To: valve design
Subject: KF16 angle valve, kick-off

Builders of small vacuum systems need to isolate a chamber, gauge or vent line from its pump without a hand at the valve. We will make an air-operated, bellows-sealed angle valve for them, 2,500 a year.

**Vacuum side**
- Air, nitrogen or argon, from 1e-8 mbar to atmosphere. Helium leak below 1e-9 mbar l/s.
- Two ISO 2861 KF16 ports at 90°, each face 40 ± 1 mm from the crossing of the axes, to suit existing pipework. Open, the gas must nowhere meet a smaller flow area than that of the 16 mm port bore.

**Action**
- Shuts by itself on loss of air or power, in any attitude, and stays shut with atmosphere on either side and vacuum on the other.
- Opens fully on 4 bar air and bears 8 bar.
- The customer's three-way pilot valve screws in by a 1/8 NPT nipple (ASME B1.20.1) and must clear the side port's clamp.
- Position visible by eye. Our limit-switch kit fits by two 8-32 screws, 12.7 mm from the valve's axis and 90° apart, and an 8-32 screw for the striker on the moving end.

**Limits**
- At most 200 mm from the axial port's face to the far tip, in any position, without the switch kit. At most 1.5 kg, since it hangs in the pipework.
- Use at 5 to 70 °C; bake at 150 °C with the pilot removed.
- 200,000 cycles between services. Seals must be renewable with the body left in the line.
- Factory cost of 240 dollars or less.

We are a vacuum hardware maker with sheet-metal work, welding, CNC machining, cleaning and leak testing in house. Local suppliers offer castings, forgings, springs, formed and welded bellows, moulded rubber, plating and standard hardware.

## Design

**What has to push what**

Three forces set the size of this valve: what keeps it shut, what the air must overcome to open it, and what the atmosphere does to the bellows. I start with the bellows. The gas stays outside it and room air inside, so no sliding seal or grease meets the vacuum. At Ø40 outside and Ø30 inside its effective diameter is about 35 mm, an area of π/4 × 35² = 962 mm². With vacuum in the body, the atmosphere pushes the poppet shut with 962 × 0.101 = 97 N.

The seat ring seals on Ø21, or 346 mm². Atmosphere in the axial port and vacuum in the body leave 97 − 35 = 62 N of closing force. The other way round leaves 97 − 62 = 35 N. Neither case lifts the poppet, so the worst case is atmosphere everywhere, when only the springs hold it.

I ask for a spring of 3.6 mm hard 304 wire, 26 mm outside, with 11 active coils and 92.5 mm free length. With G = 70,000 MPa its rate is 70,000 × 3.6⁴ / (8 × 22.4³ × 11) = 11.9 N/mm. Fitted at 68 mm it gives 291 N, and the bellows, fitted 1 mm shorter than its free length at an estimated 12.9 N/mm, adds about 13 N. I estimate that the seat ring needs some 137 N to squash until metal meets metal.

**Where the spring goes**

The obvious place is above the piston. The same spring would need 68 mm there. The stroke gap gives 10 mm and a pocket in the piston 11 mm, so the valve grows by 47 mm, to about 222 mm open. The limit is 200. Inside the bellows the length is already there: the spring clears the folds by 2 mm all round and stands between the poppet and the collar of the stem's guide bush. The price is that the bellows must be welded before the spring goes in.

An edge-welded bellows would be shorter, but needs two ring welds for every fold. The cost aim settles it: a hydroformed 316L bellows, 24 folds of 0.15 mm wall, fits within the length. The 10 mm stroke is 16% of its 63 mm, which I keep low for the sake of 200,000 cycles.

The stroke comes from the flow. A lift of 4 mm already gives the seat's edge the area of the bore, but the bellows would still stand in front of the side port. At 10 mm its lower end is 48 mm from the axial face, level with the top of the side port's bore. A Ø16 waist on the poppet then faces the port, and the Ø28 disc leaves 9.9 mm to the wall. The bore keeps the smallest flow area.

**Opening on 4 bar**

Fully open, the spring gives 410 N, the bellows 142 and the vacuum 97. I allow 33 N for the drag of greased rings: 682 N in all. A 52 mm cylinder round a 14 mm stem gives π/4 × (52² − 14²) × 0.4 = 788 N. A 48 mm cylinder would give 662 N and stall, so 52 it is.

Shut, the piston stays 2 mm clear of its floor, so the poppet always reaches the seat. Open, it stops on the cap's ceiling before the spring or bellows closes solid. A 2 mm orifice behind the air port slows the stroke. The port faces away from the side port, so the pilot clears the clamp.

If the stem seal leaks, the air must not inflate the bellows. A slot under the cylinder base and a notch in the body flange lead it outside. The notch also carries helium to the bonnet's seal in a leak test.

**Body**

A body bored from solid bar would turn 89% of the shell's length into chips: (47.8/50.8)². I use a stock 304 tube, 50.8 × 1.5 mm, and weld three turned 304 pieces to it. Shallow steps locate both ends. The side port has a saddle that sits in a 60° cone, so that its seam is a butt weld in the shell's wall, outside the blend at the neck. Welding can pull the seat out of flat, so it is lapped afterwards.

The seat ring is 3 mm FKM in a dovetail 2.4 mm deep, a 20% squeeze. The rounded lips stand about 2.8 mm apart, so the ring stays in when the poppet lifts. I split the dovetail between the 316L poppet and a small retainer, stitch-welded in, so ordinary turning tools can cut it. Both flanks are vented, and the retainer's face lies 0.1 mm back, so that it never touches the seat.

**Actuator**

The housing has about 78 cm³ of metal. In stainless steel it would add some 0.4 kg and take the valve to about 1.77 kg, so housing, cylinder base and piston are 6061-T6. At this volume I turn them from wrought bar, which needs no die and has no casting pores to leak. The cap's wall is 2.6 mm: at 8 bar, 0.8 × 26 / 2.6 = 8 MPa.

Four 10-32 screws on Ø70 clamp housing, base and bonnet to the flange. At 8 bar over Ø60 they share at most 2,262 N, or 565 N each: 44 MPa on 12.9 mm². If the poppet jams, the stem carries 1,576 N through its Ø6.2 thread relief, which is 52 MPa. Tightening to 8 N m already pulls some 5,000 N there (friction factor 0.2), or 166 MPa, and adds twist. Annealed 304 yields near 205, so a harder bar or lower torque must be settled before release.

The stem runs in a phosphor bronze bush 27 mm long. Piston and cylinder are 0.25 mm apart all round, so only the ring should touch. O-rings, screws, washers and the piston nut are bought in stock sizes, and all rings are FKM for the bake.

**Assembly**

Weld the body, lap the seat, passivate. Stitch the retainer into the poppet, weld poppet, bellows and bonnet together, clean and leak test them. Screw in the stem, holding the flats on stem and poppet so that the bellows is not twisted. Drop in the spring and press down the base, with its bush and rings, in a fixture. Fit the piston, hub ring, washer and nut: the nut now keeps the spring captive. Fit the dry vacuum rings, lower this cartridge into the body, then fit the housing and its screws.

**Check against the brief**

- Ports: met. KF16, 90°, both faces at 40 mm.
- Clear passage: met by area. The 16 mm bores have 201 mm², and the gap under the open poppet has π × 16 × 10 = 503 mm².
- 1e-8 mbar and helium leak: to be tested.
- Shuts without air, in any attitude: met. The moving parts weigh under 5 N and dry rings may drag 130, against 291 N of spring.
- Stays shut either way: met by calculation. If the air rings run dry their drag may reach 130 N, which leaves 174 N, less up to 5 N of weight if the valve hangs upside down. The seat needs about 137 N, but up to 171 with a hard ring, so the disc may then stop just short of metal. Vacuum on either side adds at least 35 N, which closes that gap. Seat leak is to be tested.
- Opens on 4 bar: met by calculation, with 15% in hand. I would have liked a fifth. With dry rings almost nothing is left: 784 of 788 N are used, and the spring's tolerance can take the rest. So the grease matters, the opening pressure is to be tested, and a wider cylinder must be worked out unless drag and tolerance prove small enough.
- Bears 8 bar: met by calculation, but for the stem's open preload. Besides the stresses above, the air bends the bonnet's 2 mm rim across the O-ring's step: 15.1 N/mm × 3.4 mm × 6 / 2² = 77 MPa, which 316L bears.
- Pilot and switch kit: met. The 1/8 NPT port lies 88 mm above the side port's axis, facing away; the cap has two 8-32 holes at 12.7 mm and 90°, the tail one. The stem's tail stands 8 mm out of the cap when shut and 18 mm when open.
- Length: met, 164.7 mm shut and 174.7 mm open.
- Mass: met, 1.36 kg.
- 5 to 70 °C and the 150 °C bake: to be tested. There is no heat break, so the actuator gets nearly as hot as the body; its rings, grease and thread locker must bear that.
- 200,000 cycles: to be tested. The bellows also has only modest reserve against squirming, an estimated 1.36 bar against 1 bar.
- Service in the line: met. Four screws free the housing and cartridge. The stem and hub rings need the piston nut off, which holds back some 268 N of spring: customers will need a fixture and a warning, neither made yet.
- Cost: not costed; it must be priced against the 240 dollars before release. Stock tube, the formed bellows, 304 for the body and bought rings serve it.

One more trade-off: tilt and run-out may use up 0.19 of the piston's 0.25 mm, so the bush and stem fits cannot be relaxed.

design.py (build123d, millimetres) builds the pieces and their assembly, and ends with product, the parts list, where each made piece names the folder of its shop programs. Its other words: bodies: what moves as one, the first standing still; joins: how the copies of a body hold; joints: a tree, each at 0 in the pose drawn; stops: copies that meet at the end of a range; springs: their two ends; order: each copy with the way it comes from, and how far; show: about six seconds of the product at work; yearly: how many are made in a year; spec: the ratings, loads, sizes and flows of such a product.

FILE: design.py
"""Bellows-sealed KF16 angle valve for high vacuum: air opens it, a spring shuts it."""
from math import radians, tan

from build123d import *


# Threads: major diameter, pitch
SCREW_D, SCREW_PITCH = 4.83, 0.794  # 10-32 UNF
MOUNT_D, MOUNT_PITCH = 4.17, 0.794  # 8-32 UNC, for a limit switch and its striker
NPT_D, NPT_PITCH = 10.15, 0.941  # 1/8-27 NPT (ASME B1.20.1); the tap's 1:16 taper is drawn parallel, as at its first full turn
M8, M8_PITCH, M10, M10_PITCH = 8, 1.25, 10, 1.25
EDGE, BREAK = 0.5, 0.3  # chamfers
LEAD, LEAD_L = 0.6, 1.6  # 20 degree lead-in for O-rings
SLIP, PLAY = 0.05, 0.1  # clearances on the diameter
PISTON_PLAY = 0.5  # the stem holds the piston within 0.2 of the axis, so only its ring meets the bore
PRESS, RUN = 0.06, 0.08  # pressing closes the bush's end by 0.03, which leaves the stem 0.05

# Ports: ISO 2861 KF16 flanges on 3/4 in necks
KF_D, KF_RIM, KF_ANGLE, KF_RECESS_D, KF_RECESS = 30, 3, 15, 17.2, 2.5
NECK_D, NECK_ROOT, PORT_BORE, CENTRE = 19.05, 1, 16, 40
KF_BACK = KF_RIM + (KF_D - NECK_D) / 2 * tan(radians(KF_ANGLE))
BLEND = 2.5
SADDLE_ANGLE = 60  # the side port sits in a cone whose apex lies on the shell's axis
SADDLE_SLOPE = tan(radians(SADDLE_ANGLE / 2))

# Body; heights that end in _Z count from the face of the axial port
SHELL_D, WALL, SHOULDER, SHOULDER_Z, SHELL_L = 50.8, 1.5, 5, 16, 77
SHELL_BORE = SHELL_D - 2 * WALL
SEAT_Z, STEP_D, STEP_L = 20, 49.2, 0.8  # a step locates each end of the shell and melts into its weld
FLANGE_D, FLANGE_T, WELD_NECK = 82.5, 12, 5
FLANGE_L = WELD_NECK + FLANGE_T
NOTCH_W, NOTCH_DEPTH, JOINT_GAP = 5, 2.5, 0.2
BOLT_CIRCLE, BOLTS, BOLT_START = 70, 4, 45
RECESS_D, RECESS, GLAND_D, GLAND = 60, 2, 54.4, 1.9  # for the bonnet and its seal

# Housing
RING_H, RING_EDGE, CAP_D, CAP_H, CAP_ROOT = 20, 1, 57.2, 21.5, 0.8
HOUSING_H = RING_H + CAP_H
BOLT_HOLE, BREATHER_D, MOUNT_R, MOUNT_ANGLE, AIR_H = 5.3, 11, 12.7, 45, 13
CYLINDER_D, THROAT_D, THROAT_L, STROKE, ORIFICE_D = 52, 55, 2.2, 10, 2
NPT_DRILL, NPT_DRILL_DEPTH, NPT_DEPTH = 8.75, 13.5, 12  # the 11/32 in tap drill; a taper tap is at gauge size 12 from its tip

# Poppet, bellows and bonnet
BELLOWS_D, BELLOWS_BORE, LIP, LIP_NECK_D, CUFF = 40, 30, 0.5, 34, 2
DISC_D, DISC_T, WAIST_D, WAIST_L, WAIST_FLATS, WAIST_FLATS_L = 28, 5, 16, 10, 13, 8
POPPET_H, PILOT_D, HUB_H = 18, 18, 27
DOVETAIL_MOUTH, DOVETAIL_DEPTH, DOVETAIL_ANGLE, DOVETAIL_LIP, DOVETAIL_ROOT = 2.5, 2.4, 66, 0.25, 0.4
RETAINER_D, RETAINER_BORE, RETAINER_H, RETAINER_SUNK, BLEED_D, BLEED_H = 16.6, 13, 3.2, 0.1, 1, 1.4
UNDERCUT = 2 / tan(radians(DOVETAIL_ANGLE))  # on the diameter, for each mm of depth
M8_DRILL, HUB_DRILL_DEPTH, HUB_TAP_DEPTH = 6.8, 16.5, 14
BONNET_H, BONNET_BORE, SPIGOT_D, SPIGOT_L = 14, 28, 47.6, 4
SPRING_D, SPRING_WIRE = 26, 3.6

# Cylinder base, bush and piston; a groove is root diameter, start and width
BASE_D, BASE_T, BOSS_L, BASE_BORE, VENT_W, VENT_DEPTH, VENT_R = 60, 6.5, 5, 14.3, 5, 1, 11
GUIDE_D, BUSH_D, BUSH_L, COLLAR, NOSE_L, GREASE_GROOVE = 14, 18, 7, 2, 18, (14.6, -8, 6)
BASE_GROOVE, STEM_GROOVE = (56.8, 2.1, 2.7), (17.3, BUSH_L - BOSS_L, 2.8)
PISTON_H, PISTON_HUB_D, PISTON_HUB, POCKET_D, PISTON_WEB, FLOOR_GAP = 17, 38, 7, 32, 6, 2
PISTON_GROOVE, HUB_GLAND_D, HUB_GLAND = (47.75, 10.4, 3.2), 12.35, 2.2

# Stem
TAIL_D, TAIL_OUT = 6.35, 8
STUD_L, JOURNAL_L, JOURNAL_LEAD, NUT_END, RELIEF, RELIEF_W = 12, 7, 1, 18.5, 0.9, 2.5
DRIVE_D, FLATS, FLATS_L, FLATS_SUNK = 8.4, 7, 9, 4.5  # the flats stand out of the cap while the valve is open
MOUNT_DRILL, TAIL_DRILL_DEPTH, TAIL_TAP_DEPTH = 3.45, 10.5, 8

# Bought parts
SCREW_L, SCREW_THREAD, HEAD_D, HEAD_H, KEY, KNURLS, KNURL_DEPTH = 31.75, 22.2, 7.9, 4.8, 3.97, 30, 0.2
WASHER, PISTON_WASHER = (5.2, 9.5, 0.8), (10.5, 20, 2)  # bore, outside, thickness
NUT_FLATS, NUT_H = 16, 8.4
SEAT_RING, BONNET_RING, BASE_RING = (18, 3), (48, 2.5), (56, 2)  # FKM, 70 Shore A: bore, cord
STEM_RING, PISTON_RING, HUB_RING = (13.5, 2), (47.5, 2.5), (9.5, 1.5)  # the two that slide are squeezed 15%

# The stack with the valve shut; the screws clamp housing on base, base on bonnet, bonnet on flange
SHELL_Z = SHOULDER_Z + SHOULDER
FLANGE_Z = SHELL_Z + SHELL_L
BASE_Z = FLANGE_Z + FLANGE_L
HOUSING_Z = BASE_Z + JOINT_GAP
BELLOWS_Z, BONNET_Z, BOSS_Z = SEAT_Z + POPPET_H, BASE_Z - BONNET_H, BASE_Z - BOSS_L
SPRING_Z = BELLOWS_Z + CUFF
BELLOWS_L, SPRING_L = BONNET_Z - BELLOWS_Z, BOSS_Z - COLLAR - SPRING_Z
PISTON_Z = BASE_Z + BASE_T + FLOOR_GAP
CEILING = PISTON_Z + PISTON_H + STROKE - HOUSING_Z
STEM_Z = SEAT_Z + HUB_H - STUD_L
STEM_SHOULDER, STEM_L = PISTON_Z - STEM_Z, HOUSING_Z + HOUSING_H + TAIL_OUT - STEM_Z
DRIVE_END = STEM_L - TAIL_OUT - FLATS_SUNK

TILT, ROLL, PORT_HEIGHT = 10.8, 21.7, 21.1
POSE = Pos(0, 0, PORT_HEIGHT) * Rot(0, 90 - TILT, 0) * Rot(0, 0, -90 - ROLL)
STANDING = (Align.CENTER, Align.CENTER, Align.MIN)


def half_section(*corners):
    """Sketch to revolve about Z, from (diameter, height) corners."""
    with BuildSketch(Plane.XZ, mode=Mode.PRIVATE) as sketch:
        with BuildLine():
            Polyline([(d / 2, z) for d, z in corners], close=True)
        make_face()
    return sketch.sketch


def groove(outside, root, start, width):
    """Corners of an O-ring groove, from the bottom up."""
    return [(outside, start), (root, start), (root, start + width), (outside, start + width)]


def rims(piece, *corners):
    """The round edges at these (diameter, height) corners."""
    return [e for e in piece.edges().filter_by(GeomType.CIRCLE) for d, z in corners
            if abs(e.radius - d / 2) + (e.arc_center - Vector(0, 0, z)).length < 0.001]


def bolt_pattern():
    return PolarLocations(BOLT_CIRCLE / 2, BOLTS, BOLT_START)


def mount_pattern():
    return PolarLocations(MOUNT_R, 2, -MOUNT_ANGLE, 2 * MOUNT_ANGLE, endpoint=True)


KF16 = [(PORT_BORE, KF_RECESS), (KF_RECESS_D, KF_RECESS), (KF_RECESS_D, 0), (KF_D, 0), (KF_D, KF_RIM), (NECK_D, KF_BACK)]


def make_shell():
    """A length of 2 in tube, stepped at both ends, with a conical seat for the side port."""
    with BuildPart() as shell:
        revolve(half_section((STEP_D, 0), (SHELL_D, 0), (SHELL_D, SHELL_L), (STEP_D, SHELL_L),
                             *reversed(groove(STEP_D, SHELL_BORE, STEP_L, SHELL_L - 2 * STEP_L))))
        with Locations(Plane((-CENTRE, 0, CENTRE - SHELL_Z), z_dir=(1, 0, 0))):
            Cone(CENTRE * SADDLE_SLOPE, 0, CENTRE, align=STANDING, mode=Mode.SUBTRACT)
    return shell.part


def make_seat_port():
    """Axial KF16 port and the body's rounded end; its floor is the seat."""
    lip, top = STEP_D - PLAY, SHELL_Z + STEP_L
    with BuildPart() as port:
        revolve(half_section(*KF16, (NECK_D, SHOULDER_Z), (SHELL_D, SHOULDER_Z), (SHELL_D, top),
                             (SHELL_BORE, top), (SHELL_BORE, SEAT_Z), (PORT_BORE, SEAT_Z)))
        chamfer(rims(port, (KF_D, 0), (PORT_BORE, SEAT_Z)), BREAK)
        fillet(rims(port, (NECK_D, KF_BACK), (NECK_D, SHOULDER_Z), (SHELL_BORE, SEAT_Z)), NECK_ROOT)
        fillet(rims(port, (SHELL_D, SHOULDER_Z)), SHOULDER)
        revolve(half_section(*groove(SHELL_D, lip, SHELL_Z, STEP_L)), mode=Mode.SUBTRACT)
    return port.part


def make_side_port():
    """Side KF16 port; its neck blends into a saddle that lies flush in the shell's wall."""
    with BuildPart() as port:
        with BuildSketch(Plane.YZ), Locations((0, CENTRE)):
            Circle(SHELL_D / 2)
        extrude(amount=KF_D, both=True)
        revolve(half_section((0, KF_RECESS), *KF16[1:], (NECK_D, CENTRE), (0, CENTRE)))
        fillet(port.edges().filter_by(GeomType.BSPLINE), BLEND)
        fillet(rims(port, (NECK_D, KF_BACK)), NECK_ROOT)
        chamfer(rims(port, (KF_D, 0)), BREAK)
        with Locations((0, 0, CENTRE)):
            Cylinder(SHELL_BORE / 2, 2 * KF_D, rotation=(0, 90, 0), mode=Mode.SUBTRACT)
        Cone(CENTRE * SADDLE_SLOPE, 0, CENTRE, align=STANDING, mode=Mode.INTERSECT)
        Hole(PORT_BORE / 2)
    return port.part


def make_body_flange():
    """Weld-neck ring; the notch crosses the bonnet's land, so it vents the bellows and leads helium to the bonnet seal."""
    floor, lip = FLANGE_L - RECESS, STEP_D - PLAY
    with BuildPart() as flange:
        revolve(half_section((SHELL_BORE, -STEP_L), (lip, -STEP_L), (lip, 0), (SHELL_D, 0), (SHELL_D, WELD_NECK),
                             (FLANGE_D, WELD_NECK), (FLANGE_D, FLANGE_L), (RECESS_D, FLANGE_L), (RECESS_D, floor),
                             (GLAND_D, floor), (GLAND_D, floor - GLAND), (SHELL_BORE, floor - GLAND)))
        chamfer(rims(flange, (FLANGE_D, WELD_NECK), (FLANGE_D, FLANGE_L)), BREAK)
        with Locations((0, 0, FLANGE_L)), bolt_pattern():
            Hole(SCREW_D / 2)
        with Locations((FLANGE_D / 2, 0, FLANGE_L)):
            Box(FLANGE_D - SHELL_BORE, NOTCH_W, 2 * NOTCH_DEPTH, mode=Mode.SUBTRACT)
    return flange.part


def make_housing():
    """Air cylinder; its ceiling stops the piston, and the gap round the stem is its breather."""
    step = BASE_T - JOINT_GAP
    relief, mouth = CYLINDER_D + 2 * LEAD, AIR_H + ORIFICE_D  # relieved past the orifice, whose edge would nick the piston's ring
    with BuildPart() as housing:
        revolve(half_section((BASE_D + 2 * LEAD, 0), (FLANGE_D, 0), (FLANGE_D, RING_H), (CAP_D, RING_H),
                             (CAP_D, HOUSING_H), (BREATHER_D, HOUSING_H), (BREATHER_D, CEILING), (CYLINDER_D, CEILING),
                             (CYLINDER_D, mouth + LEAD_L), (relief, mouth), (relief, step + THROAT_L), (THROAT_D, step),
                             (BASE_D, step), (BASE_D, LEAD_L)))
        chamfer(rims(housing, (FLANGE_D, RING_H)), RING_EDGE)
        chamfer(rims(housing, (CAP_D, HOUSING_H)), EDGE)
        chamfer(rims(housing, (FLANGE_D, 0)), BREAK)
        fillet(rims(housing, (CAP_D, RING_H)), CAP_ROOT)
        with bolt_pattern():
            Hole(BOLT_HOLE / 2)
        with Locations((0, 0, HOUSING_H)), mount_pattern():
            CounterSinkHole(MOUNT_D / 2, MOUNT_D / 2 + BREAK, CAP_H, 90)
        with Locations(Plane((FLANGE_D / 2, 0, AIR_H), z_dir=(1, 0, 0))):
            CounterSinkHole(NPT_D / 2, NPT_D / 2 + EDGE, NPT_DEPTH, 90)
            Hole(NPT_DRILL / 2, NPT_DRILL_DEPTH)
            Hole(ORIFICE_D / 2, FLANGE_D / 2)  # slows the stroke
    return housing.part


def make_poppet():
    """Valve disc on a waist that keeps the bellows clear of the side port; its hub takes the stem and pilots the spring."""
    cuff, seat, mouth = BELLOWS_BORE - PLAY, POPPET_H + CUFF, sum(SEAT_RING) + DOVETAIL_MOUTH
    root = (mouth + UNDERCUT * DOVETAIL_DEPTH, DOVETAIL_DEPTH)
    with BuildPart() as poppet:
        revolve(half_section((0, RETAINER_H), (RETAINER_D, RETAINER_H), (RETAINER_D, DOVETAIL_DEPTH), root, (mouth, 0),
                             (DISC_D, 0), *groove(DISC_D, WAIST_D, DISC_T, WAIST_L)[:3], (LIP_NECK_D, DISC_T + WAIST_L),
                             (LIP_NECK_D, POPPET_H - LIP), (BELLOWS_D, POPPET_H - LIP), (BELLOWS_D, POPPET_H),
                             (cuff, POPPET_H), (cuff, seat), (PILOT_D, seat), (PILOT_D, HUB_H), (0, HUB_H)))
        chamfer(rims(poppet, (DISC_D, 0), (cuff, seat), (PILOT_D, HUB_H)), BREAK)
        fillet(rims(poppet, (mouth, 0)), DOVETAIL_LIP)
        fillet(rims(poppet, root), DOVETAIL_ROOT)
        with Locations(Plane((DISC_D / 2, 0, BLEED_H), z_dir=(1, 0, 0))):
            Hole(BLEED_D / 2, DISC_D / 2)  # vents the dovetail, clear of its sealing floor
        with Locations((0, 0, DISC_T + WAIST_L / 2)), GridLocations(WAIST_FLATS + WAIST_D, 0, 2, 1):
            Box(WAIST_D, WAIST_D, WAIST_FLATS_L, mode=Mode.SUBTRACT)  # spanner flats
        with Locations((0, 0, HUB_H)):
            Hole(M8 / 2, HUB_TAP_DEPTH)
            Hole(M8_DRILL / 2, HUB_DRILL_DEPTH)
    return poppet.part


def make_seal_retainer():
    """Inner flank of the poppet's dovetail; a piece apart, so that the groove is turned without a face-grooving tool"""
    mouth, foot = sum(SEAT_RING) - DOVETAIL_MOUTH - UNDERCUT * RETAINER_SUNK, RETAINER_D - PLAY
    with BuildPart() as retainer:
        revolve(half_section((RETAINER_BORE, RETAINER_SUNK), (mouth, RETAINER_SUNK), (foot, RETAINER_SUNK + (mouth - foot) / UNDERCUT),
                             (foot, RETAINER_H), (RETAINER_BORE, RETAINER_H)))
        fillet(rims(retainer, (mouth, RETAINER_SUNK)), DOVETAIL_LIP)
        chamfer(rims(retainer, (foot, RETAINER_H)), BREAK)  # clears the corner radius of its seat
        with Locations(Plane((mouth / 2, 0, BLEED_H), z_dir=(1, 0, 0))):
            Hole(BLEED_D / 2, mouth / 2)
    return retainer.part


def make_bonnet():
    """Centres and carries the fixed end of the bellows; its bore pilots the cylinder base."""
    plate, cuff, outside = BONNET_H - RECESS, BELLOWS_BORE - PLAY, RECESS_D - PLAY
    with BuildPart() as bonnet:
        revolve(half_section((BONNET_BORE, -CUFF), (cuff, -CUFF), (cuff, 0), (BELLOWS_D, 0), (BELLOWS_D, LIP), (LIP_NECK_D, LIP),
                             (LIP_NECK_D, plate - SPIGOT_L), (SPIGOT_D, plate - SPIGOT_L), (SPIGOT_D, plate),
                             (outside, plate), (outside, BONNET_H), (BONNET_BORE, BONNET_H)))
        chamfer(rims(bonnet, (SPIGOT_D, plate - SPIGOT_L), (BONNET_BORE, BONNET_H)), EDGE)
        chamfer(rims(bonnet, (cuff, -CUFF), (outside, plate), (outside, BONNET_H)), BREAK)
    return bonnet.part


def make_cylinder_base():
    """Floor of the air cylinder, with the stem's seal under a lip; the slot through its boss vents the bellows."""
    outside, boss, (root, start, width) = BASE_D - PLAY, BONNET_BORE - PLAY, STEM_GROOVE
    with BuildPart() as base:
        revolve(half_section((BUSH_D, -BOSS_L), (boss, -BOSS_L), (boss, 0), (outside, 0), *groove(outside, *BASE_GROOVE),
                             (outside, BASE_T), (BASE_BORE, BASE_T), (BASE_BORE, start + width), (root, start + width),
                             (root, start), (BUSH_D, start)))
        chamfer(rims(base, (outside, 0), (outside, BASE_T), (boss, -BOSS_L)), EDGE)
        chamfer(rims(base, (BUSH_D, -BOSS_L), (BASE_BORE, BASE_T)), BREAK)
        with BuildSketch(Plane.XY.offset(VENT_DEPTH)), Locations((VENT_R + BASE_D / 2, 0)):
            SlotOverall(BASE_D, VENT_W)
        extrude(amount=-VENT_DEPTH - BOSS_L, mode=Mode.SUBTRACT)
    return base.part


def make_guide_bush():
    """Guides the stem on both sides of a grease groove; its collar seats the spring and its nose pilots it."""
    outside, end = BUSH_D + PRESS, -COLLAR - NOSE_L
    with BuildPart() as bush:
        revolve(half_section((GUIDE_D, end), (PILOT_D, end), (PILOT_D, -COLLAR), (SPRING_D, -COLLAR), (SPRING_D, 0),
                             (outside, 0), (outside, BUSH_L), (GUIDE_D, BUSH_L), *reversed(groove(GUIDE_D, *GREASE_GROOVE))))
        chamfer(rims(bush, (outside, BUSH_L), (PILOT_D, end)), EDGE)
        chamfer(rims(bush, (GUIDE_D, end)), BREAK)
    return bush.part


def make_piston():
    """Its pocket takes the nut and clears the tips of the switch screws; the washer shuts the hub ring's gland."""
    outside, floor = CYLINDER_D - PISTON_PLAY, PISTON_WEB - HUB_GLAND
    with BuildPart() as piston:
        revolve(half_section((M10, 0), (PISTON_HUB_D, 0), (PISTON_HUB_D, PISTON_HUB), (outside, PISTON_HUB),
                             *groove(outside, *PISTON_GROOVE), (outside, PISTON_H), (POCKET_D, PISTON_H),
                             (POCKET_D, PISTON_WEB), (HUB_GLAND_D, PISTON_WEB), (HUB_GLAND_D, floor), (M10, floor)))
        chamfer(rims(piston, (PISTON_HUB_D, 0), (outside, PISTON_HUB), (outside, PISTON_H), (POCKET_D, PISTON_H)), EDGE)
        chamfer(rims(piston, (M10, 0), (HUB_GLAND_D, PISTON_WEB)), BREAK)
    return piston.part


def make_stem():
    """Ties poppet to piston and is held by flats beyond the nut; its tail shows the valve's position and takes a striker."""
    rod, journal, start = GUIDE_D - RUN, M10 - SLIP, (M10 - DRIVE_D) / 2
    relief, end = STEM_SHOULDER + JOURNAL_L, STEM_SHOULDER + NUT_END
    with BuildPart() as stem:
        revolve(half_section((0, 0), (M8, 0), *groove(M8, M8 - 2 * RELIEF, STUD_L - RELIEF_W, RELIEF_W)[:3],
                             (rod, STUD_L), (rod, STEM_SHOULDER - LEAD_L), (rod - 2 * LEAD, STEM_SHOULDER),
                             (journal, STEM_SHOULDER), (journal, relief - JOURNAL_LEAD), (journal - 2 * LEAD, relief),
                             *groove(M10, M10 - 2 * RELIEF, relief, RELIEF_W)[1:], (M10, end - start), (DRIVE_D, end),
                             (DRIVE_D, DRIVE_END), (TAIL_D, DRIVE_END), (TAIL_D, STEM_L), (0, STEM_L)))
        chamfer(rims(stem, (M8, 0)), start)
        chamfer(rims(stem, (DRIVE_D, DRIVE_END), (TAIL_D, STEM_L)), BREAK)
        with Locations((0, 0, STEM_L)):
            CounterSinkHole(MOUNT_D / 2, MOUNT_D / 2 + BREAK / 2, TAIL_TAP_DEPTH, 90)
            Hole(MOUNT_DRILL / 2, TAIL_DRILL_DEPTH)
        with Locations((0, 0, DRIVE_END - FLATS_L / 2)), GridLocations(FLATS + DRIVE_D, 0, 2, 1):
            Box(DRIVE_D, DRIVE_D, FLATS_L, mode=Mode.SUBTRACT)  # spanner flats
    return stem.part


def make_sleeve(bore, outside, length):
    with BuildPart() as sleeve:
        Cylinder(outside / 2, length, align=STANDING)
        Hole(bore / 2)
    return sleeve.part


def make_bellows():
    """Hydroformed, 24 folds of 0.15 wall, trimmed at the end crests, which lie on the weld lips; drawn as the room that they take"""
    return make_sleeve(BELLOWS_BORE, BELLOWS_D, BELLOWS_L)


def make_spring():
    """Inside the bellows, from the poppet to the collar of the guide bush"""
    return make_sleeve(SPRING_D - 2 * SPRING_WIRE, SPRING_D, SPRING_L)


def make_o_ring(bore, cord):
    with BuildPart() as ring:
        Torus((bore + cord) / 2, cord / 2)
    return ring.part


def make_screw():
    """Knurled socket cap screw, zinc plated with yellow chromate."""
    with BuildPart() as screw:
        revolve(half_section((0, -SCREW_L), (SCREW_D, -SCREW_L), (SCREW_D, 0), (HEAD_D, 0), (HEAD_D, HEAD_H), (0, HEAD_H)))
        chamfer(rims(screw, (SCREW_D, -SCREW_L), (HEAD_D, HEAD_H)), BREAK)
        with BuildSketch(Plane.XY.offset(HEAD_H)):
            RegularPolygon(KEY / 2, 6, major_radius=False)
        extrude(amount=-0.6 * HEAD_H, mode=Mode.SUBTRACT)
        with BuildSketch(Plane.XY.offset(HEAD_H)), PolarLocations(HEAD_D / 2, KNURLS):
            RegularPolygon(KNURL_DEPTH, 4)
        extrude(amount=-0.8 * HEAD_H, mode=Mode.SUBTRACT)
    return screw.part


def make_nut():
    with BuildPart() as nut:
        with BuildSketch():
            RegularPolygon(NUT_FLATS / 2, 6, major_radius=False)
        extrude(amount=NUT_H)
        Hole(M10 / 2)
    return nut.part


def on_axis(z):
    return POSE * Pos(0, 0, z)


def point(z, x=0):
    return list((POSE * Pos(x, 0, z)).position)


def in_groove(z, root, start, width):
    return on_axis(z + start + width / 2)


if __name__ == "__main__":
    washer, screw = make_sleeve(*WASHER), make_screw()
    assembly = Compound(children=[
        on_axis(SHELL_Z) * make_shell(),  # Shell-1
        on_axis(0) * make_seat_port(),  # Seat port-1
        on_axis(CENTRE) * Pos(-CENTRE, 0, 0) * Rot(0, 90, 0) * make_side_port(),  # Side port-1
        on_axis(FLANGE_Z) * make_body_flange(),  # Body flange-1
        on_axis(SEAT_Z) * make_poppet(),  # Poppet-1
        on_axis(SEAT_Z) * make_seal_retainer(),  # Seal retainer-1
        on_axis(BELLOWS_Z) * make_bellows(),  # Bellows-1
        on_axis(BONNET_Z) * make_bonnet(),  # Bonnet-1
        on_axis(STEM_Z) * make_stem(),  # Stem-1
        on_axis(SPRING_Z) * make_spring(),  # Spring-1
        on_axis(BASE_Z) * make_cylinder_base(),  # Cylinder base-1
        on_axis(BOSS_Z) * make_guide_bush(),  # Guide bush-1
        on_axis(PISTON_Z) * make_piston(),  # Piston-1
        on_axis(PISTON_Z + PISTON_WEB) * make_sleeve(*PISTON_WASHER),  # Piston washer-1
        on_axis(PISTON_Z + PISTON_WEB + PISTON_WASHER[2]) * make_nut(),  # Piston nut-1
        on_axis(HOUSING_Z) * make_housing(),  # Housing-1
        on_axis(SEAT_Z + DOVETAIL_DEPTH / 2) * make_o_ring(*SEAT_RING),  # Seat O-ring-1
        on_axis(BASE_Z - RECESS - GLAND / 2) * make_o_ring(*BONNET_RING),  # Bonnet O-ring-1
        in_groove(BASE_Z, *STEM_GROOVE) * make_o_ring(*STEM_RING),  # Stem O-ring-1
        in_groove(BASE_Z, *BASE_GROOVE) * make_o_ring(*BASE_RING),  # Base O-ring-1
        in_groove(PISTON_Z, *PISTON_GROOVE) * make_o_ring(*PISTON_RING),  # Piston O-ring-1
        on_axis(PISTON_Z + PISTON_WEB - HUB_GLAND / 2) * make_o_ring(*HUB_RING),  # Hub O-ring-1
        *[on_axis(HOUSING_Z + RING_H) * place * washer for place in bolt_pattern()],  # Washer
        *[on_axis(HOUSING_Z + RING_H + WASHER[2]) * place * screw for place in bolt_pattern()],  # Screw
    ])

UP, DOWN, SIDEWAYS = list(Plane(POSE).z_dir), list(-Plane(POSE).z_dir), list(-Plane(POSE).x_dir)
WETTED = ["Shell-1", "Seat port-1", "Side port-1", "Body flange-1", "Poppet-1", "Seal retainer-1", "Bellows-1", "Bonnet-1",
          "Seat O-ring-1", "Bonnet O-ring-1"]


def made(folder, material, finish, *threads):
    return {"folder": folder, "material": material, "finish": finish, **({"threads": list(threads)} if threads else {})}


def thread(male, d, pitch, start, end):
    return {"male": male, "d": d, "pitch": pitch, "from": list(start), "to": list(end)}


def fkm(bore, cord):
    return {"bought": f"ORING {bore}x{cord}", "material": "rubber FKM", "finish": "black rubber"}


def put(*copies, way=UP, travel):
    return {"put": list(copies), "from": way, "travel": travel}


product = {
    "name": "Pneumatic bellows angle vacuum valve, KF16",
    "yearly": 2500,
    "pieces": {
        "Shell": made("shell", "stainless steel 304", "matt stainless steel"),
        "Seat port": made("seat_port", "stainless steel 304", "matt stainless steel"),
        "Side port": made("side_port", "stainless steel 304", "matt stainless steel"),
        "Body flange": made("body_flange", "stainless steel 304", "matt stainless steel", *[
            thread(False, SCREW_D, SCREW_PITCH, p.position + (0, 0, FLANGE_L), p.position + (0, 0, WELD_NECK)) for p in bolt_pattern()]),
        "Poppet": made("poppet", "stainless steel 316L", "stainless steel",
                       thread(False, M8, M8_PITCH, (0, 0, HUB_H), (0, 0, HUB_H - HUB_TAP_DEPTH))),
        "Seal retainer": made("seal_retainer", "stainless steel 316L", "stainless steel"),
        "Bellows": made("bellows", "stainless steel 316L", "stainless steel"),
        "Bonnet": made("bonnet", "stainless steel 316L", "stainless steel"),
        "Stem": made("stem", "stainless steel 304", "stainless steel",
                     thread(True, M8, M8_PITCH, (0, 0, 0), (0, 0, STUD_L - RELIEF_W)),
                     thread(True, M10, M10_PITCH, (0, 0, STEM_SHOULDER + NUT_END), (0, 0, STEM_SHOULDER + JOURNAL_L + RELIEF_W))),
        "Spring": made("spring", "stainless steel 304", "stainless steel"),
        "Cylinder base": made("cylinder_base", "aluminium 6061-T6", "aluminium"),
        "Guide bush": made("guide_bush", "phosphor bronze", "bronze"),
        "Piston": made("piston", "aluminium 6061-T6", "aluminium"),
        "Housing": made("housing", "aluminium 6061-T6", "black anodised",
                        thread(False, NPT_D, NPT_PITCH, (FLANGE_D / 2, 0, AIR_H), (FLANGE_D / 2 - NPT_DEPTH, 0, AIR_H))),
        "Piston washer": {"bought": "ISO7089 M10"},
        "Piston nut": {"bought": "ISO4032 M10x1.25"},
        "Seat O-ring": fkm(*SEAT_RING), "Bonnet O-ring": fkm(*BONNET_RING), "Stem O-ring": fkm(*STEM_RING),
        "Base O-ring": fkm(*BASE_RING), "Piston O-ring": fkm(*PISTON_RING), "Hub O-ring": fkm(*HUB_RING),
        "Washer": {"bought": "flat washer No. 10, 0.203 x 0.375 x 0.032 in", "material": "stainless steel 304", "finish": "stainless steel", "grams": 0.3},
        "Screw": {"bought": "socket cap screw 10-32 UNF x 1-1/4 in", "material": "alloy steel 42CrMo4", "finish": "#a48a58 zinc",
                  "grams": 5.5, "threads": [thread(True, SCREW_D, SCREW_PITCH, (0, 0, SCREW_THREAD - SCREW_L), (0, 0, -SCREW_L))]},
    },
    "bodies": {"body": ["Shell-1"],
               "poppet": ["Poppet-1", "Seal retainer-1", "Seat O-ring-1", "Stem-1", "Piston-1", "Piston O-ring-1", "Hub O-ring-1",
                          "Piston washer-1", "Piston nut-1"]},
    "joins": [  # the body's seams are TIG without filler, fully penetrating; their flush beads are drawn as seams
        ["Seat port-1", "Shell-1", "weld"], ["Side port-1", "Shell-1", "weld"], ["Body flange-1", "Shell-1", "weld"],
        ["Bellows-1", "Bonnet-1", "weld"],
        ["Seal retainer-1", "Poppet-1", "weld"],  # three laser stitches in its bore, which trap no gas
        ["Guide bush-1", "Cylinder base-1", "press"]],
    "joints": [{"name": "lift", "type": "slide", "on": "body", "moves": "poppet", "at": point(HOUSING_Z), "axis": UP, "range": [0, STROKE]}],
    "stops": [{"joint": "lift", "at": 0, "between": ["Poppet-1", "Seat port-1"]},
              {"joint": "lift", "at": STROKE, "between": ["Piston-1", "Housing-1"]}],
    "springs": [{"copy": "Spring-1", "from": ["poppet", point(SPRING_Z)], "to": ["body", point(SPRING_Z + SPRING_L)]},
                {"copy": "Bellows-1", "from": ["poppet", point(BELLOWS_Z)], "to": ["body", point(BONNET_Z)]}],
    "order": [
        {"put": ["Shell-1"]}, put("Seat port-1", way=DOWN, travel=20), put("Side port-1", way=SIDEWAYS, travel=20), put("Body flange-1", travel=20),
        {"group": "cartridge", "steps": [
            {"put": ["Poppet-1"]}, put("Seal retainer-1", way=DOWN, travel=10),
            put("Bellows-1", travel=20), put("Bonnet-1", travel=20),  # welded, cleaned and leak-tested first
            put("Stem-1", travel=100),  # 8 N m between its flats and the poppet's, with removable thread locker good for 200 C
            put("Spring-1", travel=150),
            {"group": "guide", "steps": [  # the bush's groove, all air rings and the cylinder take PFPE grease; vacuum rings stay dry
                {"put": ["Cylinder base-1"]}, put("Guide bush-1", way=DOWN, travel=20), put("Stem O-ring-1", travel=20),
                put("Base O-ring-1", travel=15)]},
            put("@guide", travel=90),  # held down on the spring by a fixture until the nut is on
            {"group": "piston", "steps": [{"put": ["Piston-1"]}, put("Piston O-ring-1", travel=15)]},
            put("@piston", travel=50), put("Hub O-ring-1", travel=40),  # over a thimble that covers the thread
            put("Piston washer-1", travel=40), put("Piston nut-1", travel=40),  # 6 N m against the stem's flats, with the same locker
            put("Seat O-ring-1", way=DOWN, travel=15)]},
        put("Bonnet O-ring-1", travel=15), put("@cartridge", travel=110),  # with the vent slot toward the notch
        put("Housing-1", travel=60),
        put(*[f"Washer-{n + 1}" for n in range(BOLTS)], travel=40), put(*[f"Screw-{n + 1}" for n in range(BOLTS)], travel=70)],
    "show": [{"move": {"lift": STROKE}, "seconds": 1.5}, {"move": {"lift": 0}, "seconds": 1.5}] * 2,
    "spec": {
        "mates": [["Seat port-1", "KF16 flange", point(0), DOWN], ["Side port-1", "KF16 flange", point(CENTRE, -CENTRE), SIDEWAYS],
                  ["Housing-1", "1/8 NPT"]],
        "vacuum": WETTED, "wetted": WETTED, "meets": ["air", "N2", "Ar"], "mbar": 1e-8, "grams": 1360,
        "bake_c": 150, "range_c": [5, 70],
        "work": [{"drive": "lift", "by": "fluid", "out": "lift", "travel": STROKE,
                  "newtons": 97, "rated": 788}],  # vacuum on the bellows; 4 bar under the piston
        "loads": [{"in": "Housing-1", "bar": 8}, {"in": "Shell-1", "bar": 2}],
        "flows": [{"of": "vacuum", "bar": 1, "in": point(KF_RIM), "out": point(CENTRE, KF_RIM - CENTRE),
                   "open": {"lift": STROKE}, "shut": {"lift": 0}, "bore": PORT_BORE},
                  {"of": "air", "bar": 8, "in": point(HOUSING_Z + AIR_H, FLANGE_D / 2 - NPT_DEPTH / 2),
                   "out": point(HOUSING_Z + AIR_H, (PISTON_HUB_D + CYLINDER_D) / 4), "bore": ORIFICE_D}]},
}
